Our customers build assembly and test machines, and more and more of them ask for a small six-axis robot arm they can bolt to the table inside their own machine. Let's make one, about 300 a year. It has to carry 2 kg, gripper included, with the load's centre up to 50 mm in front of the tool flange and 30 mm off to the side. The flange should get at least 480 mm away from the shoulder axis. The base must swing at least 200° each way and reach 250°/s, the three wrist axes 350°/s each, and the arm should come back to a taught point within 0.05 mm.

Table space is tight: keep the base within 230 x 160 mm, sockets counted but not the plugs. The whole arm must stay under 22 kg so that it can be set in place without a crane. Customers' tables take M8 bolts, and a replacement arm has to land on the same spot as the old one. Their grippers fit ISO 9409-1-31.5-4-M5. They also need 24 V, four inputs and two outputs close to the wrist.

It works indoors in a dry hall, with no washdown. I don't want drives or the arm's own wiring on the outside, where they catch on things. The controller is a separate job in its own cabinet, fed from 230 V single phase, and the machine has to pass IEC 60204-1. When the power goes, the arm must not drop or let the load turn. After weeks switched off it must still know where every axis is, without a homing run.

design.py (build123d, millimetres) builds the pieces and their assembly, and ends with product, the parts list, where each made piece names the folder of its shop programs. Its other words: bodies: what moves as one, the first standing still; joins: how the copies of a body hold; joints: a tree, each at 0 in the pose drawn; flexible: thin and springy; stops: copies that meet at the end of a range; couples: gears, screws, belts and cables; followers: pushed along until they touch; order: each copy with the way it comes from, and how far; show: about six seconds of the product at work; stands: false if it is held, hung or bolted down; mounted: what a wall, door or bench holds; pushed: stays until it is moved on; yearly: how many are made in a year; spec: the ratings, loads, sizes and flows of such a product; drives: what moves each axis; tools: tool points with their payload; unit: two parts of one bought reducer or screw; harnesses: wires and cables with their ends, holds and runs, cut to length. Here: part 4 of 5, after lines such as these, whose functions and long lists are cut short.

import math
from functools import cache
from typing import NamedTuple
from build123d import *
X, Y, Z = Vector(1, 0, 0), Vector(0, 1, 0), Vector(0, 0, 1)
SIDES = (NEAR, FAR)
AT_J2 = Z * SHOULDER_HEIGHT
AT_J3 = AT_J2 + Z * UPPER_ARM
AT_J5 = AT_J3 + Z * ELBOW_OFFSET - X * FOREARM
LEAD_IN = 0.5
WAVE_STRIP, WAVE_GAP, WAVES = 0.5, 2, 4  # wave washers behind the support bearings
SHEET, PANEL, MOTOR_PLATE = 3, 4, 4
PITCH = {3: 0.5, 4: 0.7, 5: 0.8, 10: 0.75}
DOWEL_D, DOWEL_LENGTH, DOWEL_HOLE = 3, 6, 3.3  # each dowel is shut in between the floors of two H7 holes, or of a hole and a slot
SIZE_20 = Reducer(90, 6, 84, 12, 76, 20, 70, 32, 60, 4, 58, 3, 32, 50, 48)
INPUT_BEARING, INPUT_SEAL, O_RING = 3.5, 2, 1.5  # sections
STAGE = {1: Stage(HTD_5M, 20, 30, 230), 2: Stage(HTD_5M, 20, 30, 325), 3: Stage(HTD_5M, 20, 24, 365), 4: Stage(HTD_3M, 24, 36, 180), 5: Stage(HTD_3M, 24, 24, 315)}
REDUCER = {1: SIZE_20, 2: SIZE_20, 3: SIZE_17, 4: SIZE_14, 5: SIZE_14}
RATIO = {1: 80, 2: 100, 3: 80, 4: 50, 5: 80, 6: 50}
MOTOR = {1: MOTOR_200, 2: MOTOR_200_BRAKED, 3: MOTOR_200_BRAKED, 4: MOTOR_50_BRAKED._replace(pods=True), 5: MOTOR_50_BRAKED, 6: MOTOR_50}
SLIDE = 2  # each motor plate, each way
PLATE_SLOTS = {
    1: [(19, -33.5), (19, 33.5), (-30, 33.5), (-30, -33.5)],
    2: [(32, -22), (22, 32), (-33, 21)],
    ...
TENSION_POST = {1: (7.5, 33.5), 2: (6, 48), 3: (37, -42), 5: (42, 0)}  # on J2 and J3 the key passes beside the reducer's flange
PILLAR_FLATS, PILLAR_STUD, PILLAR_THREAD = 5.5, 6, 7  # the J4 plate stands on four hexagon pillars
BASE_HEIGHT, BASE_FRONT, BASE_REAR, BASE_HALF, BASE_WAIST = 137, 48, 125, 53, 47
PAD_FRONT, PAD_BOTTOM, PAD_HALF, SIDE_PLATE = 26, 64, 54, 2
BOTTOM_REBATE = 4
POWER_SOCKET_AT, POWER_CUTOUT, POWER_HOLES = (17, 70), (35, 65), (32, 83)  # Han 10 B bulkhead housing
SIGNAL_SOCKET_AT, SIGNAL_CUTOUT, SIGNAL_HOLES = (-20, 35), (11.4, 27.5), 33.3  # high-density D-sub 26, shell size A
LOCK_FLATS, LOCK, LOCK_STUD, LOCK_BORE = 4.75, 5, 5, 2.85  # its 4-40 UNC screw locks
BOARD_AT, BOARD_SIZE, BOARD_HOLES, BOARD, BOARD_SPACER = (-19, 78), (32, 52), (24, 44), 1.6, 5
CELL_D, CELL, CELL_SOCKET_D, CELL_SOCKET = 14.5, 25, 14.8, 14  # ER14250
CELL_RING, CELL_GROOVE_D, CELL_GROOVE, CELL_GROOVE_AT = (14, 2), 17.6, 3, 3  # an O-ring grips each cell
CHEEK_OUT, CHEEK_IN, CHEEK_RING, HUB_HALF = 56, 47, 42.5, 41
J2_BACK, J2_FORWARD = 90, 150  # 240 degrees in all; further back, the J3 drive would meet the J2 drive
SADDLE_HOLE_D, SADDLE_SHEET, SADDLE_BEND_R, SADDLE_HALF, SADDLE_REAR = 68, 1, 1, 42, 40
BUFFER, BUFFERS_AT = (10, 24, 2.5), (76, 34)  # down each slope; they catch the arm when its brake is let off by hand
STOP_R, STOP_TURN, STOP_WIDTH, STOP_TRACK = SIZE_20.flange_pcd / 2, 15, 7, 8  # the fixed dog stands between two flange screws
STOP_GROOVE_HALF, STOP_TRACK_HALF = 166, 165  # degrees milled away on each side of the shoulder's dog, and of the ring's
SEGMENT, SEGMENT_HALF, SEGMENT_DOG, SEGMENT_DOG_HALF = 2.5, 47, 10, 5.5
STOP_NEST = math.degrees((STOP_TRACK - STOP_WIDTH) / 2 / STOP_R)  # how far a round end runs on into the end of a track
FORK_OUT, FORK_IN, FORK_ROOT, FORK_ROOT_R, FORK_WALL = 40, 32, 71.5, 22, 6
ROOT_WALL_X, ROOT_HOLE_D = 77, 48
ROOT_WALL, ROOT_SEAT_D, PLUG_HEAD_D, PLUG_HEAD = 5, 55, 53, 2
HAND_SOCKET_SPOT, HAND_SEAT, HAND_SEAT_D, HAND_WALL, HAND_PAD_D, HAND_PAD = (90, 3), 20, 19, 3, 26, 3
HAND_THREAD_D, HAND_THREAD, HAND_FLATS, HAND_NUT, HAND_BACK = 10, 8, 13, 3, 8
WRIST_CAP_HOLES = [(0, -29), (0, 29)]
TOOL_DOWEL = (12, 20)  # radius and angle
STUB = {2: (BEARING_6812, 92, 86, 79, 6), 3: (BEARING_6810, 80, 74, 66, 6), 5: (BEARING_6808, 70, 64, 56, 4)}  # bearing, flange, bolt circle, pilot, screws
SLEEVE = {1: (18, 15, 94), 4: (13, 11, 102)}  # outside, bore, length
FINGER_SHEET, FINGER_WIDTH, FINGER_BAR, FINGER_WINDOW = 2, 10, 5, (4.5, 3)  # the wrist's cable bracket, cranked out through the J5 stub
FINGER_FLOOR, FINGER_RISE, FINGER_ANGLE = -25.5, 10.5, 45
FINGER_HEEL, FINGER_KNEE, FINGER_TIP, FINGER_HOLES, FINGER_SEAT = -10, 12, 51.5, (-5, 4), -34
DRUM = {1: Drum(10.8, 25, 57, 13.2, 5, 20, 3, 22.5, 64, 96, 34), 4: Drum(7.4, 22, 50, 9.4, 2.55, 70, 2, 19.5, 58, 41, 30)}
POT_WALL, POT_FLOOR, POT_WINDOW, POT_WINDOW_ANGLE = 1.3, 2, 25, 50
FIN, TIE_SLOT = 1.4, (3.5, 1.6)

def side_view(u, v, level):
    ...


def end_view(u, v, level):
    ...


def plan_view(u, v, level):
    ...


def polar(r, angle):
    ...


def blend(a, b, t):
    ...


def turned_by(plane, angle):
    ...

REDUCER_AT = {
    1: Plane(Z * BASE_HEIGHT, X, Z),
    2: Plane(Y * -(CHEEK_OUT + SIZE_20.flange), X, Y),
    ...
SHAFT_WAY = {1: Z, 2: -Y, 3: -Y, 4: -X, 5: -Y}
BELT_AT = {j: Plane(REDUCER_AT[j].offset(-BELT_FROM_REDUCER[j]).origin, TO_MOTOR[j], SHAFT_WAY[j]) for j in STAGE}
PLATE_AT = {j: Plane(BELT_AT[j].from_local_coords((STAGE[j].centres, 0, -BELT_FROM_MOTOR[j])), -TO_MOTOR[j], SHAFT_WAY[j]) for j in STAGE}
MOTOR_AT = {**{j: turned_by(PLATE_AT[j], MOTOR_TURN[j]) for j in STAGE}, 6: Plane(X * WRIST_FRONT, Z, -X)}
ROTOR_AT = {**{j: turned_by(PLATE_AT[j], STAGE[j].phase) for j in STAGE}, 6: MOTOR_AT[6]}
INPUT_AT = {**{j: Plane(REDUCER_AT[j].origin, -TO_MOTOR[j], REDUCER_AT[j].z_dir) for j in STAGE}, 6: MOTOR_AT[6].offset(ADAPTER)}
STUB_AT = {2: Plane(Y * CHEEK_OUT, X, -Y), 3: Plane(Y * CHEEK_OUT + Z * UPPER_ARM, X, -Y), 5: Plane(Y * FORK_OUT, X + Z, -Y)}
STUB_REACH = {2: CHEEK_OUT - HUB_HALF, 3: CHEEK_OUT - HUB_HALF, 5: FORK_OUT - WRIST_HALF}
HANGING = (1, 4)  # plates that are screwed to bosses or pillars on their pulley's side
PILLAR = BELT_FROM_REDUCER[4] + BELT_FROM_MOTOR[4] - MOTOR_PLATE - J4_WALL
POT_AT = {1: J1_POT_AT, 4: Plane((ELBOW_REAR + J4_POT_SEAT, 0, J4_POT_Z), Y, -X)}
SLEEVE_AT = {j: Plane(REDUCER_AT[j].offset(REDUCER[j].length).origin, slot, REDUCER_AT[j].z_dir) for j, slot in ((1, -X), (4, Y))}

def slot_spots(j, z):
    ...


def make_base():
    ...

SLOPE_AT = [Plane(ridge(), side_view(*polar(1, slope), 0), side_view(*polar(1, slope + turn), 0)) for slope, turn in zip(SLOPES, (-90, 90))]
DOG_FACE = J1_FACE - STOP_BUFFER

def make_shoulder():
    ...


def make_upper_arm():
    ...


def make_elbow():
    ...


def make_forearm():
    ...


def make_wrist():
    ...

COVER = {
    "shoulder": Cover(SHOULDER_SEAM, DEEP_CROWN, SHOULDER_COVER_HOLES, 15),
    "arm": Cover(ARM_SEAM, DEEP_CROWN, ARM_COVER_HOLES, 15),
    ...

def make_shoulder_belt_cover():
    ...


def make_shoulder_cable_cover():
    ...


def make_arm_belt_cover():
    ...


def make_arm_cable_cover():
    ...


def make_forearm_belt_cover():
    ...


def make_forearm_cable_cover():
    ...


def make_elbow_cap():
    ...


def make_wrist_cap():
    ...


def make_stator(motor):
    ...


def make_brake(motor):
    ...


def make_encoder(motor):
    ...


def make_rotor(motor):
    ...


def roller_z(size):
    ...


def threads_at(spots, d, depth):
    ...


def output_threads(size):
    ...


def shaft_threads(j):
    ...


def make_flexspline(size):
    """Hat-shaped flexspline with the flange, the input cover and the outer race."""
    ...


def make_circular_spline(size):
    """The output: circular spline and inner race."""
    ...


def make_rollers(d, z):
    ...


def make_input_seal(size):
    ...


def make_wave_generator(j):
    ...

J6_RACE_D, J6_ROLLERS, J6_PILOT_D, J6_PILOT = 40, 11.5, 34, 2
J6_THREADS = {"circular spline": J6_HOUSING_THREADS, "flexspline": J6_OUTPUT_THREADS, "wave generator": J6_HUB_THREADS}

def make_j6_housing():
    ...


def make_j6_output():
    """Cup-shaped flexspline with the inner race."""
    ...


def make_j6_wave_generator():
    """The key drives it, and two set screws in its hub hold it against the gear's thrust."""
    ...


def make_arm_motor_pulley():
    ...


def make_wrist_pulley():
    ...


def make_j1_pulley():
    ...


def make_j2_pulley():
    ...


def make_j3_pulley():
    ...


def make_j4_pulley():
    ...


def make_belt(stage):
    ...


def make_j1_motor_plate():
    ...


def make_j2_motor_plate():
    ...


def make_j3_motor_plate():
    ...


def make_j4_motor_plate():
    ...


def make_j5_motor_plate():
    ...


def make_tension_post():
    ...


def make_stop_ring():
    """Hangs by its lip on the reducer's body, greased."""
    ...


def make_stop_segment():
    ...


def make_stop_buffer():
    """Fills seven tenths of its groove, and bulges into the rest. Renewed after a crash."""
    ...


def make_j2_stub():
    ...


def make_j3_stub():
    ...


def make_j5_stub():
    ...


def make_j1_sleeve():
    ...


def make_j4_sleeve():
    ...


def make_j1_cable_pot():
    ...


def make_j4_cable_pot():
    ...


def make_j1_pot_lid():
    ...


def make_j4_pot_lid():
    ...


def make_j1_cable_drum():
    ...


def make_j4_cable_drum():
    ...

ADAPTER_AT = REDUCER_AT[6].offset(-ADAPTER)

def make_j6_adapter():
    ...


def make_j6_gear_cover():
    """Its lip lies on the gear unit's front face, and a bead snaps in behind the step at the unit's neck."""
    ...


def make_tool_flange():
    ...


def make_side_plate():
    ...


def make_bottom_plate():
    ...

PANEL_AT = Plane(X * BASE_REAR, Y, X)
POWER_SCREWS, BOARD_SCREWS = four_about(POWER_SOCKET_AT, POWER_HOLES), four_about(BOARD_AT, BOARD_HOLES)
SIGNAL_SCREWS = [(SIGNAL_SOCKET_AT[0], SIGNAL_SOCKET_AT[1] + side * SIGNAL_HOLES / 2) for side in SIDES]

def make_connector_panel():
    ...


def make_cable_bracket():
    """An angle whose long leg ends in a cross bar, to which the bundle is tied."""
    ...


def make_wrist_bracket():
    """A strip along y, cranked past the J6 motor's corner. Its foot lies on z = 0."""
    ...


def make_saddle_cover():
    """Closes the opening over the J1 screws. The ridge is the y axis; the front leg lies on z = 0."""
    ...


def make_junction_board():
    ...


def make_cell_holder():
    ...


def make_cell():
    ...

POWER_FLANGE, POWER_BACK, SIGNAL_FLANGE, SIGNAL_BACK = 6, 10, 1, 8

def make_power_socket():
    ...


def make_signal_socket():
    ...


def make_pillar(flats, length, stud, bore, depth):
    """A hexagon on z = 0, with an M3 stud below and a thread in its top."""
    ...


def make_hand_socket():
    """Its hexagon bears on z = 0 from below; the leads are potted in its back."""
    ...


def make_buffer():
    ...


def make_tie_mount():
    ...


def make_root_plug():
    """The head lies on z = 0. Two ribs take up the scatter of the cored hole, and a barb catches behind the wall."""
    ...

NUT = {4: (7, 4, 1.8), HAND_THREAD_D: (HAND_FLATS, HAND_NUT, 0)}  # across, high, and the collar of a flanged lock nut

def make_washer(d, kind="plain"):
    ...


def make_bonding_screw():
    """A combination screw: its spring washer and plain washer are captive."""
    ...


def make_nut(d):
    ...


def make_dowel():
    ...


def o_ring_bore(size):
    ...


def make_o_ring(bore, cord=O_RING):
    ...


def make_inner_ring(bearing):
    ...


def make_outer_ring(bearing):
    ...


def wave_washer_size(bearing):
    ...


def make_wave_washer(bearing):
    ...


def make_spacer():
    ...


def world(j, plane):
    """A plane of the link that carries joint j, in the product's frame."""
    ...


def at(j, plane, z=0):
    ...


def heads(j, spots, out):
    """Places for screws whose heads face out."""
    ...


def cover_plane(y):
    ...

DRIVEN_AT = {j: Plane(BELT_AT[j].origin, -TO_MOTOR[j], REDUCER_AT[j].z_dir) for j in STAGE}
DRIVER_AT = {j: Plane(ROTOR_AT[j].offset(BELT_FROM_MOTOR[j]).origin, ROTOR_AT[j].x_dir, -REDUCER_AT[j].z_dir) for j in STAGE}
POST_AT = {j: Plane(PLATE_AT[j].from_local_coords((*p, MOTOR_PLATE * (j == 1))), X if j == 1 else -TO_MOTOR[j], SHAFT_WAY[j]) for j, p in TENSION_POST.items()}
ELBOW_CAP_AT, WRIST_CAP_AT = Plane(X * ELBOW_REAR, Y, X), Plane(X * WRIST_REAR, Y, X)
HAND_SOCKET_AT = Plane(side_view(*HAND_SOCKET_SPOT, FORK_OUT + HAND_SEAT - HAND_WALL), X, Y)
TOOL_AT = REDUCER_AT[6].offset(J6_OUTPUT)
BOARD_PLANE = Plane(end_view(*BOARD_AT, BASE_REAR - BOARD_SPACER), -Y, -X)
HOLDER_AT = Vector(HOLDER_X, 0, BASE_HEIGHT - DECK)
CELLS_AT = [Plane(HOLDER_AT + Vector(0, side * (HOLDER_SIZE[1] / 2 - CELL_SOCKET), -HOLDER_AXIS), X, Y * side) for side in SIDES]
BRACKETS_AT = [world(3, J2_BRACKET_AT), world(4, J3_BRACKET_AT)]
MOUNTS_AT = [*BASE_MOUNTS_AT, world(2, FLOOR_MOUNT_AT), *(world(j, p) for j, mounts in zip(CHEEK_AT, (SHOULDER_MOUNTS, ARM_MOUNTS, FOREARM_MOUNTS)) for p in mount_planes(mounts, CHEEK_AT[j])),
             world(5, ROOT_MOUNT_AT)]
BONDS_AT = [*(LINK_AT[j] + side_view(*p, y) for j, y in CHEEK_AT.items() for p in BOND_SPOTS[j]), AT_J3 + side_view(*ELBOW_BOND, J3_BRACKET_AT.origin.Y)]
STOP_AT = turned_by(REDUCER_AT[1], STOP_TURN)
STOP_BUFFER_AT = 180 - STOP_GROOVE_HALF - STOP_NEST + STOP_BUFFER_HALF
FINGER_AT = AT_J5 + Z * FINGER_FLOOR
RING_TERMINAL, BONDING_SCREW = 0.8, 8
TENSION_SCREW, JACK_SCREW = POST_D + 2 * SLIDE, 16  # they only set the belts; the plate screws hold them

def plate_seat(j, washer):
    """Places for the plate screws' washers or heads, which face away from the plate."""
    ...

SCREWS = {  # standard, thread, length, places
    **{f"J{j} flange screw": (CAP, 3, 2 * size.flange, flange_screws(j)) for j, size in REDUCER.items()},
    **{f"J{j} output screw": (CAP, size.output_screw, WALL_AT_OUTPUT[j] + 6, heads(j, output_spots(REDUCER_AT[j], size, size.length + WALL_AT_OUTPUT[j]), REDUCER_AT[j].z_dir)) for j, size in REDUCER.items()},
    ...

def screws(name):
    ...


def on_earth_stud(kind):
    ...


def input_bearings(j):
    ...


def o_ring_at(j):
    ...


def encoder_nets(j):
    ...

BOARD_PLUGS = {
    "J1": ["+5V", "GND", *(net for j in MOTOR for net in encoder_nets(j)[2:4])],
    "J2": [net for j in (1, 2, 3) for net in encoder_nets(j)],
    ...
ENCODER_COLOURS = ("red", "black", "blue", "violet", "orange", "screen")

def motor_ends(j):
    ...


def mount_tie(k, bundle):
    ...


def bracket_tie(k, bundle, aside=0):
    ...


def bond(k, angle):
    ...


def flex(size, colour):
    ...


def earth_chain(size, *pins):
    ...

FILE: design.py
def motor_loads(*joints):
    """Net, pin, wire and amps of each lead of these motors and their brakes. A frame lead takes the switching currents back to the drive; J6's frame ends the earth chain."""
    loads = []
    for j in joints:
        size, amps = ("AWG24", 1.6) if MOTOR[j].frame > 50 else ("AWG26", 0.7)
        cores = [(f"U{j}", size, "red", amps), (f"V{j}", size, "white", amps), (f"W{j}", size, "black", amps)] + [(f"FRAME{j}", size, "green", 0)] * (j < 6)
        cores += [(f"BRAKE{j}+", "AWG26", "yellow", 0.3), (f"BRAKE{j}-", "AWG26", "grey", 0.3)] * bool(MOTOR[j].brake)
        loads += [(net, f"motor{j}.{pin}", flex(size, colour), amps) for pin, (net, size, colour, amps) in enumerate(cores, 1)]
    return loads


WRIST_LOADS = motor_loads(4, 5, 6)
EARTH_PIN = f"drives.{len(WRIST_LOADS) + 1}"
ARM_LOADS = [*motor_loads(1, 2, 3), *((net, f"drives.{pin}", *rest) for pin, (net, _, *rest) in enumerate(WRIST_LOADS, 1))]
HAND_CORES = {"HAND24V": ("brown", 0.5), "HAND0V": ("blue", 1), "IN1": ("white", 0.01), "IN2": ("black", 0.01), "IN3": ("grey", 0.01), "IN4": ("pink", 0.01), "OUT1": ("violet", 0.3), "OUT2": ("orange", 0.3)}
PINS_BEFORE_HAND = {"socket": len(BOARD_PLUGS["J1"]), "signals": len(BOARD_PLUGS["J2"]), "hand": 0, "tool": 0}


def fed_from(plug, loads):
    return [[net, f"{plug}.{pin}", *rest] for pin, (net, *rest) in enumerate(loads, 1)]


def hand_wires(*ends):
    return [[net, *(f"{end}.{PINS_BEFORE_HAND[end] + pin}" for end in ends), flex("AWG26", colour), amps] for pin, (net, (colour, amps)) in enumerate(HAND_CORES.items(), 1)]


def encoder_cores(j, end, *pins):
    """Three encoders share a header or an inline plug, six pins each."""
    first = (j - 1) % 3 * 6
    return [[encoder_nets(j)[pin - 1], str(first + pin), str(first * (end == "signals") + pin), ENCODER_COLOURS[pin - 1], 0.08 if pin < 3 else 0.01] for pin in pins]


def encoder_wires(links):
    return [[net, f"{start}.{a}", f"{end}.{b}", flex("AWG28", colour), amps] for j, start, end in links for net, a, b, colour, amps in encoder_cores(j, end, 1, 2, 5)]


def data_pairs(links):
    return [{"kind": "2x0.08 screened twisted robot cable 600 V", "d": 2.5, "from": start, "to": end, "cores": encoder_cores(j, end, 3, 4, 6)} for j, start, end in links]


ARM_ENCODERS = [(j, "low", f"encoder{j}") if j < 4 else (j, "high", "signals") for j in MOTOR]
WRIST_ENCODERS = [(j, "signals", f"encoder{j}") for j in (4, 5, 6)]
INLINE = {"drives": ("Micro-Fit 2x8", [19, 71, 457]), "signals": ("DF11 2x13", [50, 71, 457])}  # under the arm's cable cover; parted, they let the J4 belt come off


def coil(view, centre, *stations):
    """Points about every 45 degrees round an axis, through stations (radius, angle, level)."""
    spots = [stations[0]]
    for a, b in zip(stations, stations[1:]):
        steps = round(abs(b[1] - a[1]) / 45)
        spots += [blend([a], [b], (k + 1) / steps)[0] for k in range(steps)]
    return [list(centre + view(*polar(r, angle), level)) for r, angle, level in spots]


def wound(j, turns):
    """Points along the channel of a drum."""
    size = DRUM[j]
    first = POT_FLOOR + LEAD_IN + (FIN + size.pitch) / 2 + size.pitch * (90 - size.start) / 360
    spots = coil(plan_view, Vector(), (size.coil_r, 90, first), (size.coil_r, 90 + 360 * turns, first + size.pitch * turns))
    return [list(world(j, POT_AT[j]).from_local_coords(tuple(p))) for p in spots]


COIL = {
    1: wound(1, 4.875),
    2: coil(side_view, AT_J2, (38, -45, 69), (31, 90, 69), (22, 180, 60), (21, 270, 36), (19, 315, 25)),
    3: coil(side_view, AT_J3, (34, 225, 68), (24, -45, 68), (17, -135, 56), (18, -205, 32)),
    4: wound(4, 2.25)[1:],
    5: coil(side_view, AT_J5, (28, 90, 48), (21.5, 585, 49)),
}
WRIST_TIE = FINGER_AT + Vector(0, FINGER_TIP - FINGER_BAR / 2, FINGER_RISE - 2.2)


def inline_ends(other, way):
    return {name: {"body": "upper arm", "by": plug, "at": spot, "out": [0, 0, way], "row": [1, 0, 0], "mates": f"{other}.{name}"} for name, (plug, spot) in INLINE.items()}


def hand_plug(other, way):
    """Under the forearm's cable cover; parted, it lets the cover come off with the socket in it."""
    return {"body": "forearm", "by": "DF11 2x4", "at": [-134, 49, 585], "out": [way, 0, 0], "row": [0, 0, 1], "mates": f"{other}.hand"}


def covered(cover, *via):
    return {"via": list(via), "cover": cover}


def cell_harness(k):
    end = CELLS_AT[k - 1].offset(CELL)
    return {"name": f"Cell {k}", "after": "Panel screw-4",
            "ends": {"cell": {"on": f"Cell-{k}", "by": "lead", "at": list(end.origin), "out": list(end.z_dir), "row": [1, 0, 0]},
                     "board": {"board": "Junction board-1", "ref": f"J{3 + k}", "keyed": "either cell may take either socket"}},
            "runs": [covered("twisted", "cell", (75, 115)[k - 1], [100, end.origin.Y * 1.2, 108], ([93, -35, 93], [93, -16, 100])[k - 1], "board")],
            "wires": [[f"CELL{k}", "cell.1", "board.1", "AWG26 red", 0.001], ["GND", "cell.2", "board.2", "AWG26 black", 0.001]]}


HARNESSES = [
    {"name": "Arm", "after": "Bonding screw-5",
     "ends": {
         "power": {"on": "Connector panel-1", "drawn": "Power socket-1", "by": "heavy-duty 42", "amps": 10, "at": list(end_view(*POWER_SOCKET_AT, BASE_REAR + PANEL - POWER_BACK)), "out": [-1, 0, 0],
                   "row": [0, 0, 1], "fitted_in_place": True},
         "socket": {"on": "Connector panel-1", "drawn": "Signal socket-1", "by": "D-sub 26", "at": list(end_view(*SIGNAL_SOCKET_AT, BASE_REAR + PANEL - SIGNAL_BACK)), "out": [-1, 0, 0],
                    "row": [0, 0, 1], "fitted_in_place": True},
         "earth": {"on": "Earth screw-1", "by": "ring M4", "mm2": 2.5, "at": list(on_earth_stud("lug").position), "out": [0, 0, 1], "row": [-1, 0, 0]},
         "earth2": bond(1, -85), "earth3": bond(2, -65),
         "board": {"board": "Junction board-1", "ref": "J1", "fitted_in_place": True},
         "low": {"board": "Junction board-1", "ref": "J2", "fitted_in_place": True},
         "high": {"board": "Junction board-1", "ref": "J3", "fitted_in_place": True},
         **inline_ends("Wrist", -1), **motor_ends(1), **motor_ends(2), **motor_ends(3)},
     "holds": {
         "rear": {"at": [92, 0, 20], "along": [1, 0, 0.5]},
         "floor": mount_tie(1, 11), "base": mount_tie(2, 10.8), "sleeve": mount_tie(3, 10.8),
         "shoulder1": mount_tie(4, 10.8), "shoulder2": mount_tie(5, 10.8), "hub": bracket_tie(1, 9.8), "arm": mount_tie(6, 9.8)},
     "runs": [
         ["power", 90, [102, 14, 55], [103, 5, 32], "rear"],
         ["earth", 55, [116, 17, 42], [105, 8, 32], "rear"],
         covered("twisted", "socket", 60, [98, -19, 46], "board"),
         ["socket", 45, [104, -14, 28], "rear"],
         covered("twisted", "low", 85, [98, -17, 60], [102, -6, 32], "rear"),
         covered("twisted", "high", 95, [93, -19, 68], [99, -9, 34], "rear"),
         ["rear", 40, [80, -6, 17], "motor1"],
         covered("twisted", "low", 105, [92, -20, 60], [88, -17, 35], [84, -4, 24], "encoder1"),
         covered("ties", "rear", 35, "floor", 31, "base"),
         covered("braid", "base", 858, *COIL[1], [-2, 18, 83], [-13, 11, 87], [-13, 2, 95], [-5, -1, 106], [0, 0, 120], [0, 0, 165], [-2, 10, 182], "sleeve"),
         covered("braid", "sleeve", 62, [-7, 48, 190], [-10, 64, 204], "shoulder1", 31, "shoulder2"),
         ["shoulder1", 34, "earth2"],
         ["shoulder2", 130, [10, 72, 261], [36, 70, 235], [56, 56, 205], "motor2"],
         covered("twisted", "shoulder2", 105, [12, 66, 263], [45, 66, 245], [61, 56, 225], "encoder2"),
         covered("braid", "shoulder2", 285, *COIL[2], "hub"),
         covered("braid", "hub", 125, [20, 22, 365], [20, 42, 391], [23, 62, 400], "arm"),
         ["arm", 30, "earth3"],
         ["arm", 72, [36, 62, 436], [49, 48, 451], "motor3"],
         covered("twisted", "arm", 50, [27, 61, 440], [31, 52, 450], "encoder3"),
         ["arm", 34, "drives"],
         ["arm", 50, [38, 71, 436], "signals"]],
     "wires": earth_chain(1, "power.PE", "earth.1", "earth2.1", "earth3.1") + earth_chain(0.75, "earth3.1", EARTH_PIN)
              + fed_from("power", ARM_LOADS) + encoder_wires(ARM_ENCODERS) + hand_wires("socket", "signals")
              + [[net, f"socket.{pin}", f"board.{pin}", f"AWG26 {ENCODER_COLOURS[pin - 1 if pin < 3 else 3 - pin % 2]}", 0.5 if pin < 3 else 0.01] for pin, net in enumerate(BOARD_PLUGS["J1"], 1)],
     "cables": data_pairs(ARM_ENCODERS)},
    {"name": "Wrist", "after": "Bonding screw-5",
     "ends": {
         **inline_ends("Arm", 1), **motor_ends(4), **motor_ends(5), **motor_ends(6), "earth3": bond(3, 180), "earth4": bond(5, 90), "earth5": bond(4, 90),
         "hand": {**hand_plug("Hand", -1), "fitted_in_place": True}},
     "holds": {
         "arm": mount_tie(7, 8.6), "elbow": bracket_tie(2, 8.6, 4), "root": mount_tie(9, 7.4), "forearm": mount_tie(8, 6),
         "pot": {"tie": "J4 cable drum-1", "at": list(world(4, POT_AT[4]).from_local_coords((0, DRUM[4].coil_r, POT_FLOOR + LEAD_IN + FIN + DRUM[4].bundle / 2))), "along": list(Y)},
         "wrist": {"tie": "Wrist bracket-1", "at": list(WRIST_TIE), "along": list(X)}},
     "runs": [
         ["drives", 42, [34, 68, 484], "arm"],
         ["signals", 45, "arm"],
         ["earth3", 24, "arm"],
         covered("braid", "arm", 230, *COIL[3], "elbow"),
         ["elbow", 98, [13, 15, 558], [15, 6, 548], [12, -10, 547], [12, -20, 557], [15, -25, 569], "earth4"],
         ["elbow", 83, [15, 21, 555], [32, 24, 543], [46, 25, 538], "motor4"],
         covered("twisted", "elbow", 105, [15, 22, 555], [36, 25, 544], [54, 26, 540], [56, 25, 524], "encoder4"),
         covered("braid", "elbow", 90, [15, 23, 556], [34, 31, 549], [50, 25, 550], "pot"),
         covered("braid", "pot", 499, *COIL[4], [31, -11, 585], [30, 4, 586], [26, 12, 577], [17, 8, 568], [5, 1, 567], [-27, 0, 567], [-72, 0, 567], [-104, -8, 549], [-138, -22, 546], "root"),
         covered("braid", "root", 100, [-159, -10, 586], [-160, 28, 587], [-168, 45, 585], "forearm"),
         ["forearm", 32, "earth5"],
         ["root", 50, [-162, -16, 578], [-166, -2, 575], "motor5"],
         covered("twisted", "root", 70, [-162, -12, 582], [-168, 8, 580], "encoder5"),
         covered("sleeve", "forearm", 60, [-160, 53, 587], "hand"),
         covered("braid", "forearm", 295, [-215, 48, 591], *COIL[5], "wrist"),
         ["wrist", 40, [-240, 46, 557], [-247, 38, 566], "motor6"],
         covered("twisted", "wrist", 39, [-241, 48, 555], [-238, 39, 564], "encoder6")],
     "wires": earth_chain(0.75, EARTH_PIN, "earth3.1", "earth4.1", "earth5.1", "motor6.4") + fed_from("drives", WRIST_LOADS) + encoder_wires(WRIST_ENCODERS) + hand_wires("signals", "hand"),
     "cables": data_pairs(WRIST_ENCODERS)},
    {"name": "Hand", "after": "@socket cover",
     "ends": {"hand": hand_plug("Wrist", 1),
              "tool": {"on": "Hand socket-1", "by": "lead", "at": list(world(5, HAND_SOCKET_AT.offset(-HAND_BACK)).origin), "out": [0, -1, 0], "row": [0, 0, 1], "pitch": 1.1}},
     "runs": [covered("sleeve", "hand", 85, [-114, 48, 580], [-114, 48, 564], [-135, 47, 566], [-152, 43, 570], "tool")],
     "wires": hand_wires("hand", "tool")},
    cell_harness(1),
    cell_harness(2),
]


if __name__ == "__main__":
    assembly = Compound(children=[
        Pos() * make_base(),  # Base-1
        Pos(AT_J2) * make_shoulder(),  # Shoulder-1
        Pos(AT_J2) * make_upper_arm(),  # Upper arm-1
        Pos(AT_J3) * make_elbow(),  # Elbow-1
        Pos(AT_J5) * make_forearm(),  # Forearm-1
        Pos(AT_J5) * make_wrist(),  # Wrist-1
        at(2, cover_plane(-CHEEK_OUT)) * make_shoulder_belt_cover(),  # Shoulder belt cover-1
        at(2, cover_plane(CHEEK_OUT)) * make_shoulder_cable_cover(),  # Shoulder cable cover-1
        at(3, cover_plane(-CHEEK_OUT)) * make_arm_belt_cover(),  # Arm belt cover-1
        at(3, cover_plane(CHEEK_OUT)) * make_arm_cable_cover(),  # Arm cable cover-1
        at(5, cover_plane(-FORK_OUT)) * make_forearm_belt_cover(),  # Forearm belt cover-1
        at(5, cover_plane(FORK_OUT)) * make_forearm_cable_cover(),  # Forearm cable cover-1
        at(4, ELBOW_CAP_AT) * make_elbow_cap(),  # Elbow cap-1
        at(6, WRIST_CAP_AT) * make_wrist_cap(),  # Wrist cap-1
        at(2, SLOPE_AT[0]) * make_saddle_cover(),  # Saddle cover-1
        *[cover_plane(y).location * make_side_plate() for y in (-PAD_HALF, PAD_HALF + SIDE_PLATE)],  # Side plate
        Pos(0, 0, BOTTOM_REBATE - SHEET) * make_bottom_plate(),  # Bottom plate-1
        PANEL_AT.location * make_connector_panel(),  # Connector panel-1
        at(1, REDUCER_AT[1]) * make_flexspline(REDUCER[1]),  # J1 flexspline-1
        at(1, REDUCER_AT[1]) * make_circular_spline(REDUCER[1]),  # J1 circular spline-1
        at(1, INPUT_AT[1]) * make_wave_generator(1),  # J1 wave generator-1
        at(1, REDUCER_AT[1]) * make_rollers(REDUCER[1].output_d, roller_z(REDUCER[1])),  # J1 crossed rollers-1
        *input_bearings(1),  # J1 input bearing
        at(1, REDUCER_AT[1], -REDUCER[1].boss) * make_input_seal(REDUCER[1]),  # J1 input seal-1
        o_ring_at(1) * make_o_ring(o_ring_bore(REDUCER[1])),  # J1 O-ring-1
        at(1, PLATE_AT[1]) * make_j1_motor_plate(),  # J1 motor plate-1
        at(1, BELT_AT[1]) * make_belt(STAGE[1]),  # J1 belt-1
        at(1, DRIVEN_AT[1]) * make_j1_pulley(),  # J1 pulley-1
        *[place.location * make_washer(MOTOR[1].screw) for place in plate_seat(1, False)],  # J1 plate washer
        at(2, REDUCER_AT[2]) * make_flexspline(REDUCER[2]),  # J2 flexspline-1
        at(2, REDUCER_AT[2]) * make_circular_spline(REDUCER[2]),  # J2 circular spline-1
        at(2, INPUT_AT[2]) * make_wave_generator(2),  # J2 wave generator-1
        at(2, REDUCER_AT[2]) * make_rollers(REDUCER[2].output_d, roller_z(REDUCER[2])),  # J2 crossed rollers-1
        *input_bearings(2),  # J2 input bearing
        at(2, REDUCER_AT[2], -REDUCER[2].boss) * make_input_seal(REDUCER[2]),  # J2 input seal-1
        o_ring_at(2) * make_o_ring(o_ring_bore(REDUCER[2])),  # J2 O-ring-1
        at(2, PLATE_AT[2]) * make_j2_motor_plate(),  # J2 motor plate-1
        at(2, BELT_AT[2]) * make_belt(STAGE[2]),  # J2 belt-1
        at(2, DRIVEN_AT[2]) * make_j2_pulley(),  # J2 pulley-1
        *[place.location * make_washer(MOTOR[2].screw) for place in plate_seat(2, False)],  # J2 plate washer
        at(3, REDUCER_AT[3]) * make_flexspline(REDUCER[3]),  # J3 flexspline-1
        at(3, REDUCER_AT[3]) * make_circular_spline(REDUCER[3]),  # J3 circular spline-1
        at(3, INPUT_AT[3]) * make_wave_generator(3),  # J3 wave generator-1
        at(3, REDUCER_AT[3]) * make_rollers(REDUCER[3].output_d, roller_z(REDUCER[3])),  # J3 crossed rollers-1
        *input_bearings(3),  # J3 input bearing
        at(3, REDUCER_AT[3], -REDUCER[3].boss) * make_input_seal(REDUCER[3]),  # J3 input seal-1
        o_ring_at(3) * make_o_ring(o_ring_bore(REDUCER[3])),  # J3 O-ring-1
        at(3, PLATE_AT[3]) * make_j3_motor_plate(),  # J3 motor plate-1
        at(3, BELT_AT[3]) * make_belt(STAGE[3]),  # J3 belt-1
        at(3, DRIVEN_AT[3]) * make_j3_pulley(),  # J3 pulley-1
        *[place.location * make_washer(MOTOR[3].screw) for place in plate_seat(3, False)],  # J3 plate washer
        at(4, REDUCER_AT[4]) * make_flexspline(REDUCER[4]),  # J4 flexspline-1
        at(4, REDUCER_AT[4]) * make_circular_spline(REDUCER[4]),  # J4 circular spline-1
        at(4, INPUT_AT[4]) * make_wave_generator(4),  # J4 wave generator-1
        at(4, REDUCER_AT[4]) * make_rollers(REDUCER[4].output_d, roller_z(REDUCER[4])),  # J4 crossed rollers-1
        *input_bearings(4),  # J4 input bearing
        at(4, REDUCER_AT[4], -REDUCER[4].boss) * make_input_seal(REDUCER[4]),  # J4 input seal-1
        o_ring_at(4) * make_o_ring(o_ring_bore(REDUCER[4])),  # J4 O-ring-1
        at(4, PLATE_AT[4]) * make_j4_motor_plate(),  # J4 motor plate-1
        at(4, BELT_AT[4]) * make_belt(STAGE[4]),  # J4 belt-1
        at(4, DRIVEN_AT[4]) * make_j4_pulley(),  # J4 pulley-1
        *[place.location * make_washer(MOTOR[4].screw) for place in plate_seat(4, False)],  # J4 plate washer
        at(5, REDUCER_AT[5]) * make_flexspline(REDUCER[5]),  # J5 flexspline-1
        at(5, REDUCER_AT[5]) * make_circular_spline(REDUCER[5]),  # J5 circular spline-1
        at(5, INPUT_AT[5]) * make_wave_generator(5),  # J5 wave generator-1
        at(5, REDUCER_AT[5]) * make_rollers(REDUCER[5].output_d, roller_z(REDUCER[5])),  # J5 crossed rollers-1
        *input_bearings(5),  # J5 input bearing
        at(5, REDUCER_AT[5], -REDUCER[5].boss) * make_input_seal(REDUCER[5]),  # J5 input seal-1
        o_ring_at(5) * make_o_ring(o_ring_bore(REDUCER[5])),  # J5 O-ring-1
        at(5, PLATE_AT[5]) * make_j5_motor_plate(),  # J5 motor plate-1
        at(5, BELT_AT[5]) * make_belt(STAGE[5]),  # J5 belt-1
        *[place.location * make_washer(MOTOR[5].screw) for place in plate_seat(5, False)],  # J5 plate washer
        at(6, REDUCER_AT[6]) * make_j6_housing(),  # J6 circular spline-1
        at(6, REDUCER_AT[6]) * make_j6_output(),  # J6 flexspline-1
        at(6, INPUT_AT[6]) * make_j6_wave_generator(),  # J6 wave generator-1
        at(6, REDUCER_AT[6]) * make_rollers(J6_RACE_D, J6_ROLLERS),  # J6 crossed rollers-1
        at(6, ADAPTER_AT) * make_j6_adapter(),  # J6 adapter-1
        at(6, TOOL_AT) * make_tool_flange(),  # Tool flange-1
        at(6, REDUCER_AT[6]) * make_j6_gear_cover(),  # J6 gear cover-1

        at(1, MOTOR_AT[1]) * make_stator(MOTOR[1]),  # J1 stator-1
        at(1, ROTOR_AT[1]) * make_rotor(MOTOR[1]),  # J1 rotor-1
        at(1, MOTOR_AT[1]) * make_encoder(MOTOR[1]),  # J1 encoder-1
        at(2, MOTOR_AT[2]) * make_stator(MOTOR[2]),  # J2 stator-1
        at(2, ROTOR_AT[2]) * make_rotor(MOTOR[2]),  # J2 rotor-1
        at(2, MOTOR_AT[2]) * make_brake(MOTOR[2]),  # J2 brake-1
        at(2, MOTOR_AT[2]) * make_encoder(MOTOR[2]),  # J2 encoder-1
        at(3, MOTOR_AT[3]) * make_stator(MOTOR[3]),  # J3 stator-1
        at(3, ROTOR_AT[3]) * make_rotor(MOTOR[3]),  # J3 rotor-1
        at(3, MOTOR_AT[3]) * make_brake(MOTOR[3]),  # J3 brake-1
        at(3, MOTOR_AT[3]) * make_encoder(MOTOR[3]),  # J3 encoder-1
        at(4, MOTOR_AT[4]) * make_stator(MOTOR[4]),  # J4 stator-1
        at(4, ROTOR_AT[4]) * make_rotor(MOTOR[4]),  # J4 rotor-1
        at(4, MOTOR_AT[4]) * make_brake(MOTOR[4]),  # J4 brake-1
        at(4, MOTOR_AT[4]) * make_encoder(MOTOR[4]),  # J4 encoder-1
        at(5, MOTOR_AT[5]) * make_stator(MOTOR[5]),  # J5 stator-1
        at(5, ROTOR_AT[5]) * make_rotor(MOTOR[5]),  # J5 rotor-1
        at(5, MOTOR_AT[5]) * make_brake(MOTOR[5]),  # J5 brake-1
        at(5, MOTOR_AT[5]) * make_encoder(MOTOR[5]),  # J5 encoder-1
        at(6, MOTOR_AT[6]) * make_stator(MOTOR[6]),  # J6 stator-1
        at(6, ROTOR_AT[6]) * make_rotor(MOTOR[6]),  # J6 rotor-1
        at(6, MOTOR_AT[6]) * make_encoder(MOTOR[6]),  # J6 encoder-1
        *[at(j, DRIVER_AT[j]) * make_arm_motor_pulley() for j in (1, 2, 3)],  # Arm motor pulley
        *[place * make_wrist_pulley() for place in (at(4, DRIVER_AT[4]), at(5, DRIVER_AT[5]), at(5, DRIVEN_AT[5]))],  # Wrist pulley
        *[at(j, plane) * make_tension_post() for j, plane in POST_AT.items()],  # Tension post
        at(2, STUB_AT[2]) * make_j2_stub(),  # J2 stub-1
        at(2, STUB_AT[2], STUB_REACH[2] - WAVE_GAP) * make_wave_washer(STUB[2][0]),  # J2 wave washer-1
        at(2, STUB_AT[2], STUB_REACH[2]) * make_inner_ring(STUB[2][0]),  # J2 bearing inner ring-1
        at(2, STUB_AT[2], STUB_REACH[2]) * make_outer_ring(STUB[2][0]),  # J2 bearing outer ring-1
        at(3, STUB_AT[3]) * make_j3_stub(),  # J3 stub-1
        at(3, STUB_AT[3], STUB_REACH[3] - WAVE_GAP) * make_wave_washer(STUB[3][0]),  # J3 wave washer-1
        at(3, STUB_AT[3], STUB_REACH[3]) * make_inner_ring(STUB[3][0]),  # J3 bearing inner ring-1
        at(3, STUB_AT[3], STUB_REACH[3]) * make_outer_ring(STUB[3][0]),  # J3 bearing outer ring-1
        at(5, STUB_AT[5]) * make_j5_stub(),  # J5 stub-1
        at(5, STUB_AT[5], STUB_REACH[5] - WAVE_GAP) * make_wave_washer(STUB[5][0]),  # J5 wave washer-1
        at(5, STUB_AT[5], STUB_REACH[5]) * make_inner_ring(STUB[5][0]),  # J5 bearing inner ring-1
        at(5, STUB_AT[5], STUB_REACH[5]) * make_outer_ring(STUB[5][0]),  # J5 bearing outer ring-1
        at(1, SLEEVE_AT[1]) * make_j1_sleeve(),  # J1 sleeve-1
        at(4, SLEEVE_AT[4]) * make_j4_sleeve(),  # J4 sleeve-1
        at(1, POT_AT[1]) * make_j1_cable_pot(),  # J1 cable pot-1
        at(1, POT_AT[1], POT_FLOOR) * make_j1_cable_drum(),  # J1 cable drum-1
        at(1, POT_AT[1], DRUM[1].pot) * make_j1_pot_lid(),  # J1 pot lid-1
        at(4, POT_AT[4]) * make_j4_cable_pot(),  # J4 cable pot-1
        at(4, POT_AT[4], POT_FLOOR) * make_j4_cable_drum(),  # J4 cable drum-1
        at(4, POT_AT[4], DRUM[4].pot) * make_j4_pot_lid(),  # J4 pot lid-1
        *[at(j, REDUCER_AT[j], size.length - DOWEL_LENGTH / 2) * Pos(X * size.output_pcd / 2) * make_dowel() for j, size in REDUCER.items()],  # Dowel
        *[at(6, ADAPTER_AT, -DOWEL_LENGTH / 2) * Pos(*p) * make_dowel() for p in WRIST_CAP_HOLES],  # Dowel
        at(6, TOOL_AT, -DOWEL_LENGTH / 2) * Pos(*polar(*TOOL_DOWEL)) * make_dowel(),  # Dowel-8
        PANEL_AT.location * Pos(*POWER_SOCKET_AT, PANEL) * make_power_socket(),  # Power socket-1
        PANEL_AT.location * Pos(*SIGNAL_SOCKET_AT, PANEL) * make_signal_socket(),  # Signal socket-1
        on_earth_stud("serrated") * make_washer(4, "serrated"),  # Earth serrated washer-1
        on_earth_stud("plain") * make_nut(4),  # Earth nut-1
        *[Plane(p, z_dir=Y).location * make_washer(3, "serrated") for p in BONDS_AT],  # Bonding serrated washer
        BOARD_PLANE.location * make_junction_board(),  # Junction board-1
        *[PANEL_AT.location * Pos(*p, -BOARD_SPACER) * make_spacer() for p in BOARD_SCREWS],  # Spacer
        Pos(HOLDER_AT) * make_cell_holder(),  # Cell holder-1
        *[plane.location * make_cell() for plane in CELLS_AT],  # Cell
        *[plane.offset(CELL_SOCKET - CELL_GROOVE_AT - CELL_GROOVE / 2).location * make_o_ring(*CELL_RING) for plane in CELLS_AT],  # Cell O-ring
        *[plane.location * make_cable_bracket() for plane in BRACKETS_AT],  # Cable bracket
        *[plane.location * make_tie_mount() for plane in MOUNTS_AT],  # Tie mount
        Pos(FINGER_AT) * make_wrist_bracket(),  # Wrist bracket-1
        at(1, STOP_AT, SIZE_20.flange) * make_stop_segment(),  # Stop segment-1
        at(1, STOP_AT, SIZE_20.body) * make_stop_ring(),  # Stop ring-1
        *[at(2, turned_by(Plane.XY, STOP_TURN + side * STOP_BUFFER_AT), DOG_FACE) * make_stop_buffer() for side in SIDES],  # Stop buffer
        *[place.location * make_pillar(PILLAR_FLATS, PILLAR, PILLAR_STUD, 3, PILLAR_THREAD) for place in heads(4, slot_spots(4, MOTOR_PLATE + PILLAR), X)],  # Pillar
        *[PANEL_AT.location * Pos(*p, PANEL + SIGNAL_FLANGE) * make_pillar(LOCK_FLATS, LOCK, LOCK_STUD, LOCK_BORE, LOCK - 0.5) for p in SIGNAL_SCREWS],  # Screw lock
        at(5, HAND_SOCKET_AT) * make_hand_socket(),  # Hand socket-1
        at(5, HAND_SOCKET_AT, HAND_WALL) * make_nut(HAND_THREAD_D),  # Hand socket nut-1
        at(5, Plane(X * (ROOT_WALL_X - ROOT_WALL), Y, X)) * make_root_plug(),  # Root plug-1
        *[at(2, slope, SADDLE_SHEET) * Pos(X * down) * make_buffer() for slope, down in zip(SLOPE_AT, BUFFERS_AT)],  # Buffer
        *screws("J1 flange screw"),  # J1 flange screw
        *screws("J2 flange screw"),  # J2 flange screw
        *screws("J3 flange screw"),  # J3 flange screw
        *screws("J4 flange screw"),  # J4 flange screw
        *screws("J5 flange screw"),  # J5 flange screw
        *screws("J1 output screw"),  # J1 output screw
        *screws("J2 output screw"),  # J2 output screw
        *screws("J3 output screw"),  # J3 output screw
        *screws("J4 output screw"),  # J4 output screw
        *screws("J5 output screw"),  # J5 output screw
        *screws("J1 motor screw"),  # J1 motor screw
        *screws("J2 motor screw"),  # J2 motor screw
        *screws("J3 motor screw"),  # J3 motor screw
        *screws("J4 motor screw"),  # J4 motor screw
        *screws("J5 motor screw"),  # J5 motor screw
        *screws("J6 motor screw"),  # J6 motor screw
        *screws("J1 plate screw"),  # J1 plate screw
        *screws("J2 plate screw"),  # J2 plate screw
        *screws("J3 plate screw"),  # J3 plate screw
        *screws("J4 plate screw"),  # J4 plate screw
        *screws("J5 plate screw"),  # J5 plate screw
        *screws("J1 pulley screw"),  # J1 pulley screw
        *screws("J2 pulley screw"),  # J2 pulley screw
        *screws("J2 stub screw"),  # J2 stub screw
        *screws("J3 stub screw"),  # J3 stub screw
        *screws("J5 stub screw"),  # J5 stub screw
        *screws("Tension screw"),  # Tension screw
        *screws("Arm set screw"),  # Arm set screw
        *screws("Wrist set screw"),  # Wrist set screw
        *screws("J6 reducer screw"),  # J6 reducer screw
        *screws("Adapter screw"),  # Adapter screw
        *screws("Tool flange screw"),  # Tool flange screw
        *screws("Tool centre screw"),  # Tool centre screw
        *screws("Shoulder cover screw"),  # Shoulder cover screw
        *screws("Arm cover screw"),  # Arm cover screw
        *screws("Forearm cover screw"),  # Forearm cover screw
        *screws("Elbow cap screw"),  # Elbow cap screw
        *screws("Wrist cap screw"),  # Wrist cap screw
        *screws("Jack screw"),  # Jack screw
        *screws("Saddle screw"),  # Saddle screw
        *screws("Side plate screw"),  # Side plate screw
        *screws("Bottom screw"),  # Bottom screw
        *screws("Panel screw"),  # Panel screw
        *screws("Power socket screw"),  # Power socket screw
        *screws("Earth screw"),  # Earth screw
        *screws("Board screw"),  # Board screw
        *screws("Holder screw"),  # Holder screw
        *screws("Deck screw"),  # Deck screw
        *screws("Segment screw"),  # Segment screw
        *screws("J6 set screw"),  # J6 set screw
        *[place.location * make_bonding_screw() for place in SCREWS["Bonding screw"][3]],  # Bonding screw
        *screws("Wrist bracket screw"),  # Wrist bracket screw
        *screws("Bracket screw"),  # Bracket screw
        *screws("Drum screw"),  # Drum screw
        *screws("Mount screw"),  # Mount screw
    ])


# ================================================================ the product
LINKS = ["base", "shoulder", "upper arm", "elbow", "forearm", "wrist", "flange"]
CASTING = {j: f"{link.capitalize()}-1" for j, link in enumerate(LINKS[:6], 1)}  # the casting that carries each joint's drive
AXIS = {1: Z, 2: -Y, 3: -Y, 4: -X, 5: -Y, 6: -X}  # J2, J3 and J5 count forward and down
# The controller's limits. It also keeps the links off each other: past 125 on J2 the forearm off the base, and J3 under 58 unless J4 is within 10 of zero.
RANGE = {1: (-240, 240), 2: (-J2_BACK, J2_FORWARD), 3: (-90, 70), 4: (-200, 200), 5: (-120, 120), 6: (-360, 360)}
STOP_DRAG = round(STOP_TRACK_HALF + STOP_NEST - SEGMENT_DOG_HALF, 1)
RATING = {1: (34, 74, 295), 2: (40, 82, 150), 3: (22, 43, 300), 4: (5.4, 18, 450), 5: (7.8, 23, 440), 6: (3.5, 8.3, 720)}  # N m rated, N m peak, degrees a second
SIZE_NAME = {1: "20, hollow shaft", 2: "20, hollow shaft", 3: "17, input shaft", 4: "14, hollow shaft", 5: "14, input shaft", 6: "11, cup type"}
PAINT, GREEN, REDUCER_GREY, MOTOR_GREY = "#ecece8 paint", "#1f7a1f anodised aluminium", "#6e6c80 paint", "#9a9cb4 paint"


def stud_thread(d, length):
    return [{"male": True, "d": d, "pitch": PITCH[d], "from": [0, 0, 0], "to": [0, 0, -length]}]


def copies(name, *numbers):
    return [f"{name}-{k}" for k in numbers or range(1, len(SCREWS[name][3]) + 1)]


def made(material, finish, *names):
    return {name: {"folder": name.lower().replace(" ", "_"), "material": material, "finish": finish} for name in names}


def lock_washer(name, grams):
    return {"bought": name, "finish": "zinc steel", "material": "spring steel", "grams": grams}


def motor_pieces(j):
    motor, large = MOTOR[j], MOTOR[j].frame > 50
    name = (f"J{j} AC servo motor 200 V {'200 W 0.64' if large else '50 W 0.16'} N m 6000 rpm, {motor.frame} mm flange, shaft seal, 17-bit absolute encoder"
            + f", 24 V power-off brake {1.27 if large else 0.32} N m" * bool(motor.brake)
            + f", robot version to order: keyed shaft {motor.shaft_d} h6 x {motor.shaft} from the flange, body {motor.stator + motor.brake + motor.encoder} long, "
            + f"Micro-Fit and JST GH sockets {'on the side, facing the rear' if motor.pods else 'flush within the frame, no cable outlets'}")
    grams = dict(zip(("stator", "rotor", "brake", "encoder"), (520, 190, 330, 70) if large else (200, 60, 170, 60)))
    finish = {"stator": MOTOR_GREY, "rotor": "steel", "brake": MOTOR_GREY, "encoder": "#b4b7cf plastic"}
    return {f"J{j} {part}": {"bought": name, "finish": finish[part], "material": "steel", "grams": grams[part]} for part in grams if part != "brake" or motor.brake}


def reducer_pieces(j):
    name = f"J{j} strain wave reducer size {SIZE_NAME[j]}, {RATIO[j]}:1, with crossed roller output"
    parts = {"flexspline": REDUCER_GREY, "circular spline": MOTOR_GREY, "wave generator": "steel", "crossed rollers": "steel", "input bearing": "steel", "input seal": "black rubber"}
    grams = {20: (330, 500, 230, 14, 10, 2), 17: (260, 290, 160, 12, 8, 2), 14: (140, 130, 80, 10, 7, 1), 11: (70, 150, 25, 8)}[int(SIZE_NAME[j][:2])]
    threads = {"circular spline": output_threads(REDUCER[j]), "wave generator": shaft_threads(j)} if j in REDUCER else J6_THREADS
    return {f"J{j} {part}": {"bought": name, "finish": finish, "material": "rubber NBR" if "seal" in part else "steel", "grams": g, "threads": threads.get(part, [])}
            for (part, finish), g in zip(parts.items(), grams)}


def motor_copies(j):
    return [f"{name}-1" for name in motor_pieces(j)]


def reducer_copies(j):
    return [f"{name}-1" for name in reducer_pieces(j)] + [f"J{j} input bearing-2"] * (j < 6)


def plate_washers(j):
    return copies(f"J{j} plate washer", *range(1, len(PLATE_SLOTS[j]) + 1))


# Each pulley, followed by what fixes it.
DRIVER_COPIES = {**{j: [f"Arm motor pulley-{j}", f"Arm set screw-{j}"] for j in (1, 2, 3)}, **{j: [f"Wrist pulley-{j - 3}", f"Wrist set screw-{j - 3}"] for j in (4, 5)}}
DRIVEN_COPIES = {1: ["J1 pulley-1", *copies("J1 pulley screw")], 2: ["J2 pulley-1", *copies("J2 pulley screw")], 3: ["J3 pulley-1", "Arm set screw-4"],
                 4: ["J4 pulley-1", "Wrist set screw-4"], 5: ["Wrist pulley-3", "Wrist set screw-3"]}
STOP_BUFFERS = copies("Stop buffer", 1, 2)
TENSIONER = {j: [f"Tension post-{k}", f"Tension screw-{k}"] for k, j in enumerate(TENSION_POST, 1)}


def fixed_side(j):
    """What stays with the link that carries joint j."""
    stub = [f"J{j} stub-1", f"J{j} wave washer-1", f"J{j} bearing inner ring-1", *copies(f"J{j} stub screw")] if j in STUB else []
    own = [f"J{j} {part}-1" for part in ("flexspline", "crossed rollers", "input bearing", "input seal", "O-ring", "motor plate", "belt")]
    return [CASTING[j], *own, *(c for c in motor_copies(j) if "rotor" not in c), *plate_washers(j), *TENSIONER.get(j, []), *stub,
            *copies(f"J{j} flange screw"), *copies(f"J{j} motor screw"), *copies(f"J{j} plate screw")]


def moving_side(j):
    """What turns with the output of joint j."""
    return [f"J{j} circular spline-1", f"J{j} input bearing-2", f"Dowel-{j}", f"J{j} bearing outer ring-1" if j in STUB else f"J{j} sleeve-1", *copies(f"J{j} output screw")]


def mounts(*numbers):
    return copies("Tie mount", *numbers) + copies("Mount screw", *numbers)


def bonds(*numbers):
    return copies("Bonding serrated washer", *numbers) + copies("Bonding screw", *numbers)


def put(what, way=None, travel=40):
    step = {"put": [what] if isinstance(what, str) else what}
    return step if way is None else {**step, "from": list(way), "travel": travel}


def drive(name, *numbers, travel=30):
    return put(copies(name, *numbers), SCREWS[name][3][numbers[0] - 1 if numbers else 0].z_dir, travel)


def fix_pulley(pulley, way):
    name, _, number = pulley[1].rpartition("-")
    return [put(pulley[0], way), drive(name) if len(pulley) > 2 else drive(name, int(number))]


def fit_reducer(j):
    """Dowel, O-ring and pulley go onto the reducer; then it goes into its seat."""
    out = REDUCER_AT[j].z_dir
    steps = [put(reducer_copies(j)), put(f"Dowel-{j}", out), put(f"J{j} O-ring-1", -SHAFT_WAY[j]), *fix_pulley(DRIVEN_COPIES[j], -out)]
    return [{"group": f"J{j} reducer", "steps": steps}, put(f"@J{j} reducer", SHAFT_WAY[j], 70), drive(f"J{j} flange screw")]


def fit_motor(j):
    """Plate and pulley go onto the motor; then it goes in, the plate screws are put in, and its belt is tensioned."""
    way, belt = SHAFT_WAY[j], f"J{j} belt-1"
    steps = [put(f"J{j} motor plate-1"), put(motor_copies(j), -way), drive(f"J{j} motor screw", travel=110), *fix_pulley(DRIVER_COPIES[j], way)]
    post, jack = ([put(TENSIONER[j][0], way)], put(TENSIONER[j][1], POST_AT[j].x_dir, TENSION_SCREW + SLIDE)) if j in TENSIONER else ([], drive("Jack screw", travel=40))
    entry = -way if j in HANGING else way
    fitting = [put(f"@J{j} motor", entry, 140), put(plate_washers(j), entry, 120), drive(f"J{j} plate screw", travel=130)]
    if j in HANGING:  # the belt rides in on the flange of the motor's pulley
        return [{"group": f"J{j} motor", "steps": [*steps, *post, put(belt, way)]}, *fitting, jack]
    # with the motor slid in, the belt is hooked over the flange of its pulley and then pushed onto the driven one
    return [*post, {"group": f"J{j} motor", "steps": steps}, *fitting, {"put": [belt], "in_place": "wound"}, jack]


def fit_support(j):
    return [put([f"J{j} bearing inner ring-1", f"J{j} bearing outer ring-1"], Y), put(f"J{j} wave washer-1", Y), put(f"J{j} stub-1", Y), drive(f"J{j} stub screw")]


def fit_covers(name, far=None):
    count = len(COVER[name.lower()].holes)
    return [put(f"{name} belt cover-1", -Y), drive(f"{name} cover screw", *range(1, count + 1), travel=40),
            put(far or f"{name} cable cover-1", Y), drive(f"{name} cover screw", *range(count + 1, 2 * count + 1), travel=40)]


def hinge(name, j, moves, plane, **more):
    return {"name": name, "type": "hinge", "on": LINKS[j - 1], "moves": moves, "at": list(world(j, plane).origin), "axis": list(AXIS[j]), **more}


product = {
    "name": "Six-axis belt-driven robot arm",
    "yearly": 300,
    "pieces": {
        **made("aluminium A356", PAINT, "Base", "Shoulder", "Upper arm", "Elbow", "Forearm", "Wrist", "Shoulder belt cover", "Shoulder cable cover", "Arm belt cover", "Arm cable cover",
               "Forearm belt cover", "Forearm cable cover", "Elbow cap", "Wrist cap"),
        **made("steel DC01", PAINT, "Saddle cover", "Side plate"),
        **made("mild steel S235", "zinc steel", "Bottom plate", "Connector panel", "Cable bracket", "Wrist bracket"),
        **made("mild steel S235", "blackened steel", *(f"J{j} motor plate" for j in STAGE)),
        **made("TPU", "#d9a520 plastic", "Stop buffer"),
        **made("aluminium 6061-T6", GREEN, "Arm motor pulley", "Wrist pulley", "J1 pulley", "J2 pulley", "J3 pulley", "J4 pulley"),
        **made("aluminium 6061-T6", PAINT, "J6 adapter"),
        **made("steel C45", "blackened steel", "J2 stub", "J3 stub", "J5 stub", "Tension post", "Stop ring", "Stop segment"),
        **made("steel C45", "nickel", "Tool flange"),
        **made("acetal (POM)", "white plastic", "J1 sleeve", "J4 sleeve", "J6 gear cover", "Cell holder"),
        **made("ASA", "white plastic", *(f"J{j} {part}" for j in DRUM for part in ("cable pot", "cable drum", "pot lid"))),
        **made("FR4", "green plastic", "Junction board"),
        **{name: piece for j in MOTOR for name, piece in {**motor_pieces(j), **reducer_pieces(j)}.items()},
        **{f"J{j} belt": {"bought": f"timing belt HTD {s.belt}-{s.tooth.pitch}M-{s.tooth.width}", "finish": "black rubber", "material": "rubber CR", "grams": round(s.belt * s.tooth.pitch * s.tooth.width / 1250)}
           for j, s in STAGE.items()},
        **{f"J{j} bearing {part} ring": {"bought": f"sealed ball bearing 68{b.bore // 5:02d}-2RS {b.bore}x{b.outside}x{b.width}", "finish": "steel", "material": "bearing steel 100Cr6", "grams": round(grams * share)}
           for (j, (b, *_)), grams in zip(STUB.items(), (105, 52, 33)) for part, share in (("inner", 0.3), ("outer", 0.7))},
        **{f"J{j} wave washer": {"bought": "bearing preload wave washer {:g} x {:g} x {:g}, 4 high when free".format(*wave_washer_size(b), WAVE_STRIP), "finish": "blackened steel", "material": "spring steel",
                                 "grams": grams, "flexible": True} for (j, (b, *_)), grams in zip(STUB.items(), (2, 1.3, 0.8))},
        **{f"J{j} O-ring": {"bought": f"ORING {o_ring_bore(size)}x{O_RING}"} for j, size in REDUCER.items()},
        **{f"J{j} plate washer": {"bought": f"ISO7089 M{MOTOR[j].screw}"} for j in STAGE},
        **{name: {"bought": f"{standard} M{d}x{length}"} for name, (standard, d, length, _) in SCREWS.items()},
        "Dowel": {"bought": f"ISO2338 {DOWEL_D}x{DOWEL_LENGTH}"},
        "Earth nut": {"bought": "flanged self-locking nut DIN 6926, thread M4", "finish": "zinc steel", "material": "steel", "grams": 1.3, "threads": threads_at([Vector()], 4, sum(NUT[4][1:]))},
        "Earth serrated washer": lock_washer("serrated lock washer DIN 6798 A for M4", 0.12),
        "Bonding serrated washer": lock_washer("serrated lock washer DIN 6798 A for M3", 0.06),
        "Bonding screw": {"bought": f"socket head combination screw M3 x {BONDING_SCREW} with captive spring washer and plain washer", "finish": "zinc steel", "material": "steel", "grams": 1.1,
                          "threads": stud_thread(3, BONDING_SCREW)},
        "Pillar": {"bought": f"steel hexagon spacer M3 x {PILLAR}, male-female", "finish": "zinc steel", "material": "steel", "grams": 3.4,
                   "threads": stud_thread(3, PILLAR_STUD) + threads_at([Z * PILLAR], 3, -PILLAR_THREAD)},
        "Screw lock": {"bought": "D-sub female screw lock 4-40 UNC, M3 stud", "finish": "nickel", "material": "brass", "grams": 0.9, "threads": stud_thread(3, LOCK_STUD)},
        "Buffer": {"bought": "self-adhesive polyurethane buffer pad 24 x 10 x 2.5", "finish": "light grey rubber", "material": "TPU", "grams": 0.7},
        "Power socket": {"bought": "heavy-duty bulkhead connector size 10 B with gasket and 42-pole crimp insert with leading PE contact, 250 V 10 A", "finish": "grey paint", "material": "aluminium A380", "grams": 160},
        "Signal socket": {"bought": "high-density D-sub 26 panel socket, solder cups", "finish": "zinc steel", "material": "steel", "grams": 10},
        "Hand socket": {"bought": "M8 8-pole rear-mounting panel socket with potted leads, M10x0.75, 30 V 1.5 A", "finish": "nickel", "material": "brass", "grams": 8,
                        "threads": stud_thread(HAND_THREAD_D, -HAND_THREAD)},
        "Hand socket nut": {"bought": "panel lock nut M10x0.75, 13 across flats", "finish": "nickel", "material": "brass", "grams": 1.7, "threads": threads_at([Vector()], HAND_THREAD_D, HAND_NUT)},
        "Cell": {"bought": "primary lithium cell ER14250 3.6 V 1.2 Ah with leads and pull ribbon", "finish": "#1565b0 plastic", "material": "steel", "grams": 10},
        "Cell O-ring": {"bought": "ORING {}x{}".format(*CELL_RING)},
        "Spacer": {"bought": f"brass spacer 3.2 x 6 x {BOARD_SPACER}", "finish": "nickel", "material": "brass", "grams": 0.9},
        "Tie mount": {"bought": "screw-on cable tie mount, M3", "finish": "white plastic", "material": "PA6", "grams": 0.5},
        "Root plug": {"bought": "ribbed rubber blanking plug with head, for a 48 mm hole", "finish": "light grey rubber", "material": "rubber NBR", "grams": 9},
    },
    "bodies": {
        "base": fixed_side(1),
        "shoulder": [*moving_side(1), *fixed_side(2), "Shoulder belt cover-1", "Shoulder cable cover-1", *copies("Shoulder cover screw"), "Saddle cover-1", *copies("Saddle screw"), *copies("Buffer", 1, 2),
                     *mounts(3, 4, 5), *bonds(1), *STOP_BUFFERS],
        "upper arm": [*moving_side(2), *fixed_side(3), "Arm belt cover-1", "Arm cable cover-1", *copies("Arm cover screw"), "Cable bracket-1", *copies("Bracket screw", 1, 2), *mounts(6, 7),
                      *bonds(2, 3)],
        "elbow": [*moving_side(3), *fixed_side(4), "Elbow cap-1", *copies("Elbow cap screw"), *copies("Jack screw"), "Cable bracket-2", *copies("Bracket screw", 3, 4), *copies("Pillar", 1, 2, 3, 4),
                  *bonds(5), "J4 cable pot-1", "J4 cable drum-1", "J4 pot lid-1", *copies("Drum screw", 3, 4)],
        "forearm": [*moving_side(4), *fixed_side(5), "Forearm belt cover-1", "Forearm cable cover-1", *copies("Forearm cover screw"), "Hand socket-1", "Hand socket nut-1", "Root plug-1",
                    *mounts(8, 9), *bonds(4)],
        "wrist": [*moving_side(5), "Wrist-1", "Wrist cap-1", *copies("Wrist cap screw"), "J6 adapter-1", "Dowel-6", "Dowel-7", *copies("Adapter screw"),
                  "J6 circular spline-1", "J6 crossed rollers-1", "J6 stator-1", "J6 encoder-1", "J6 gear cover-1", "Wrist bracket-1", *copies("Wrist bracket screw"), *copies("J6 reducer screw"), *copies("J6 motor screw")],
        "flange": ["J6 flexspline-1", "Tool flange-1", *copies("Tool flange screw"), "Tool centre screw-1", "Dowel-8"],
        "stop ring": ["Stop ring-1"],
        **{f"J{j} input": [f"J{j} wave generator-1", *DRIVEN_COPIES[j]] for j in STAGE},
        **{f"J{j} rotor": [f"J{j} rotor-1", *DRIVER_COPIES[j]] for j in STAGE},
        "J6 input": ["J6 wave generator-1", "J6 rotor-1", *copies("J6 set screw")],
    },
    "joins": [
        *([TENSIONER[j][0], "J1 motor plate-1" if j == 1 else CASTING[j], "press"] for j in TENSIONER),  # knurled
        *([f"J{j} bearing outer ring-1", CASTING[j + 1], "press"] for j in STUB),  # a light N7 fit; the wave washer keeps each on its shoulder
        *([f"Cell O-ring-{k}", other, "press"] for k in (1, 2) for other in (f"Cell-{k}", "Cell holder-1")),
        ["Root plug-1", "Forearm-1", "press"],
        *([f"J{j} sleeve-1", f"J{j} circular spline-1", "press"] for j in SLEEVE),
        *([f"J{j} pot lid-1", f"J{j} cable pot-1", "snap"] for j in DRUM),
        ["J6 gear cover-1", "J6 circular spline-1", "snap"],
        *([buffer, "Shoulder-1", "glue"] for buffer in STOP_BUFFERS),  # at the heel only; dog and groove take the blow
        *([buffer, "Saddle cover-1", "glue"] for buffer in copies("Buffer", 1, 2)),
    ],
    "joints": [
        *(hinge(f"J{j}", j, LINKS[j], REDUCER_AT[j], range=RANGE[j]) for j in MOTOR),
        *(hinge(f"J{j} input", j, f"J{j} input", REDUCER_AT[j]) for j in MOTOR),
        *(hinge(f"J{j} rotor", j, f"J{j} rotor", MOTOR_AT[j]) for j in STAGE),
        hinge("stop ring", 1, "stop ring", REDUCER_AT[1].offset(SIZE_20.body), range=(-STOP_DRAG, STOP_DRAG)),
    ],
    "followers": [{"joint": "stop ring", "between": ["Stop ring-1", *STOP_BUFFERS], "pushed": True}],
    "stops": [{"joint": "stop ring", "at": side * STOP_DRAG, "between": ["Stop ring-1", "Stop segment-1"]} for side in SIDES],
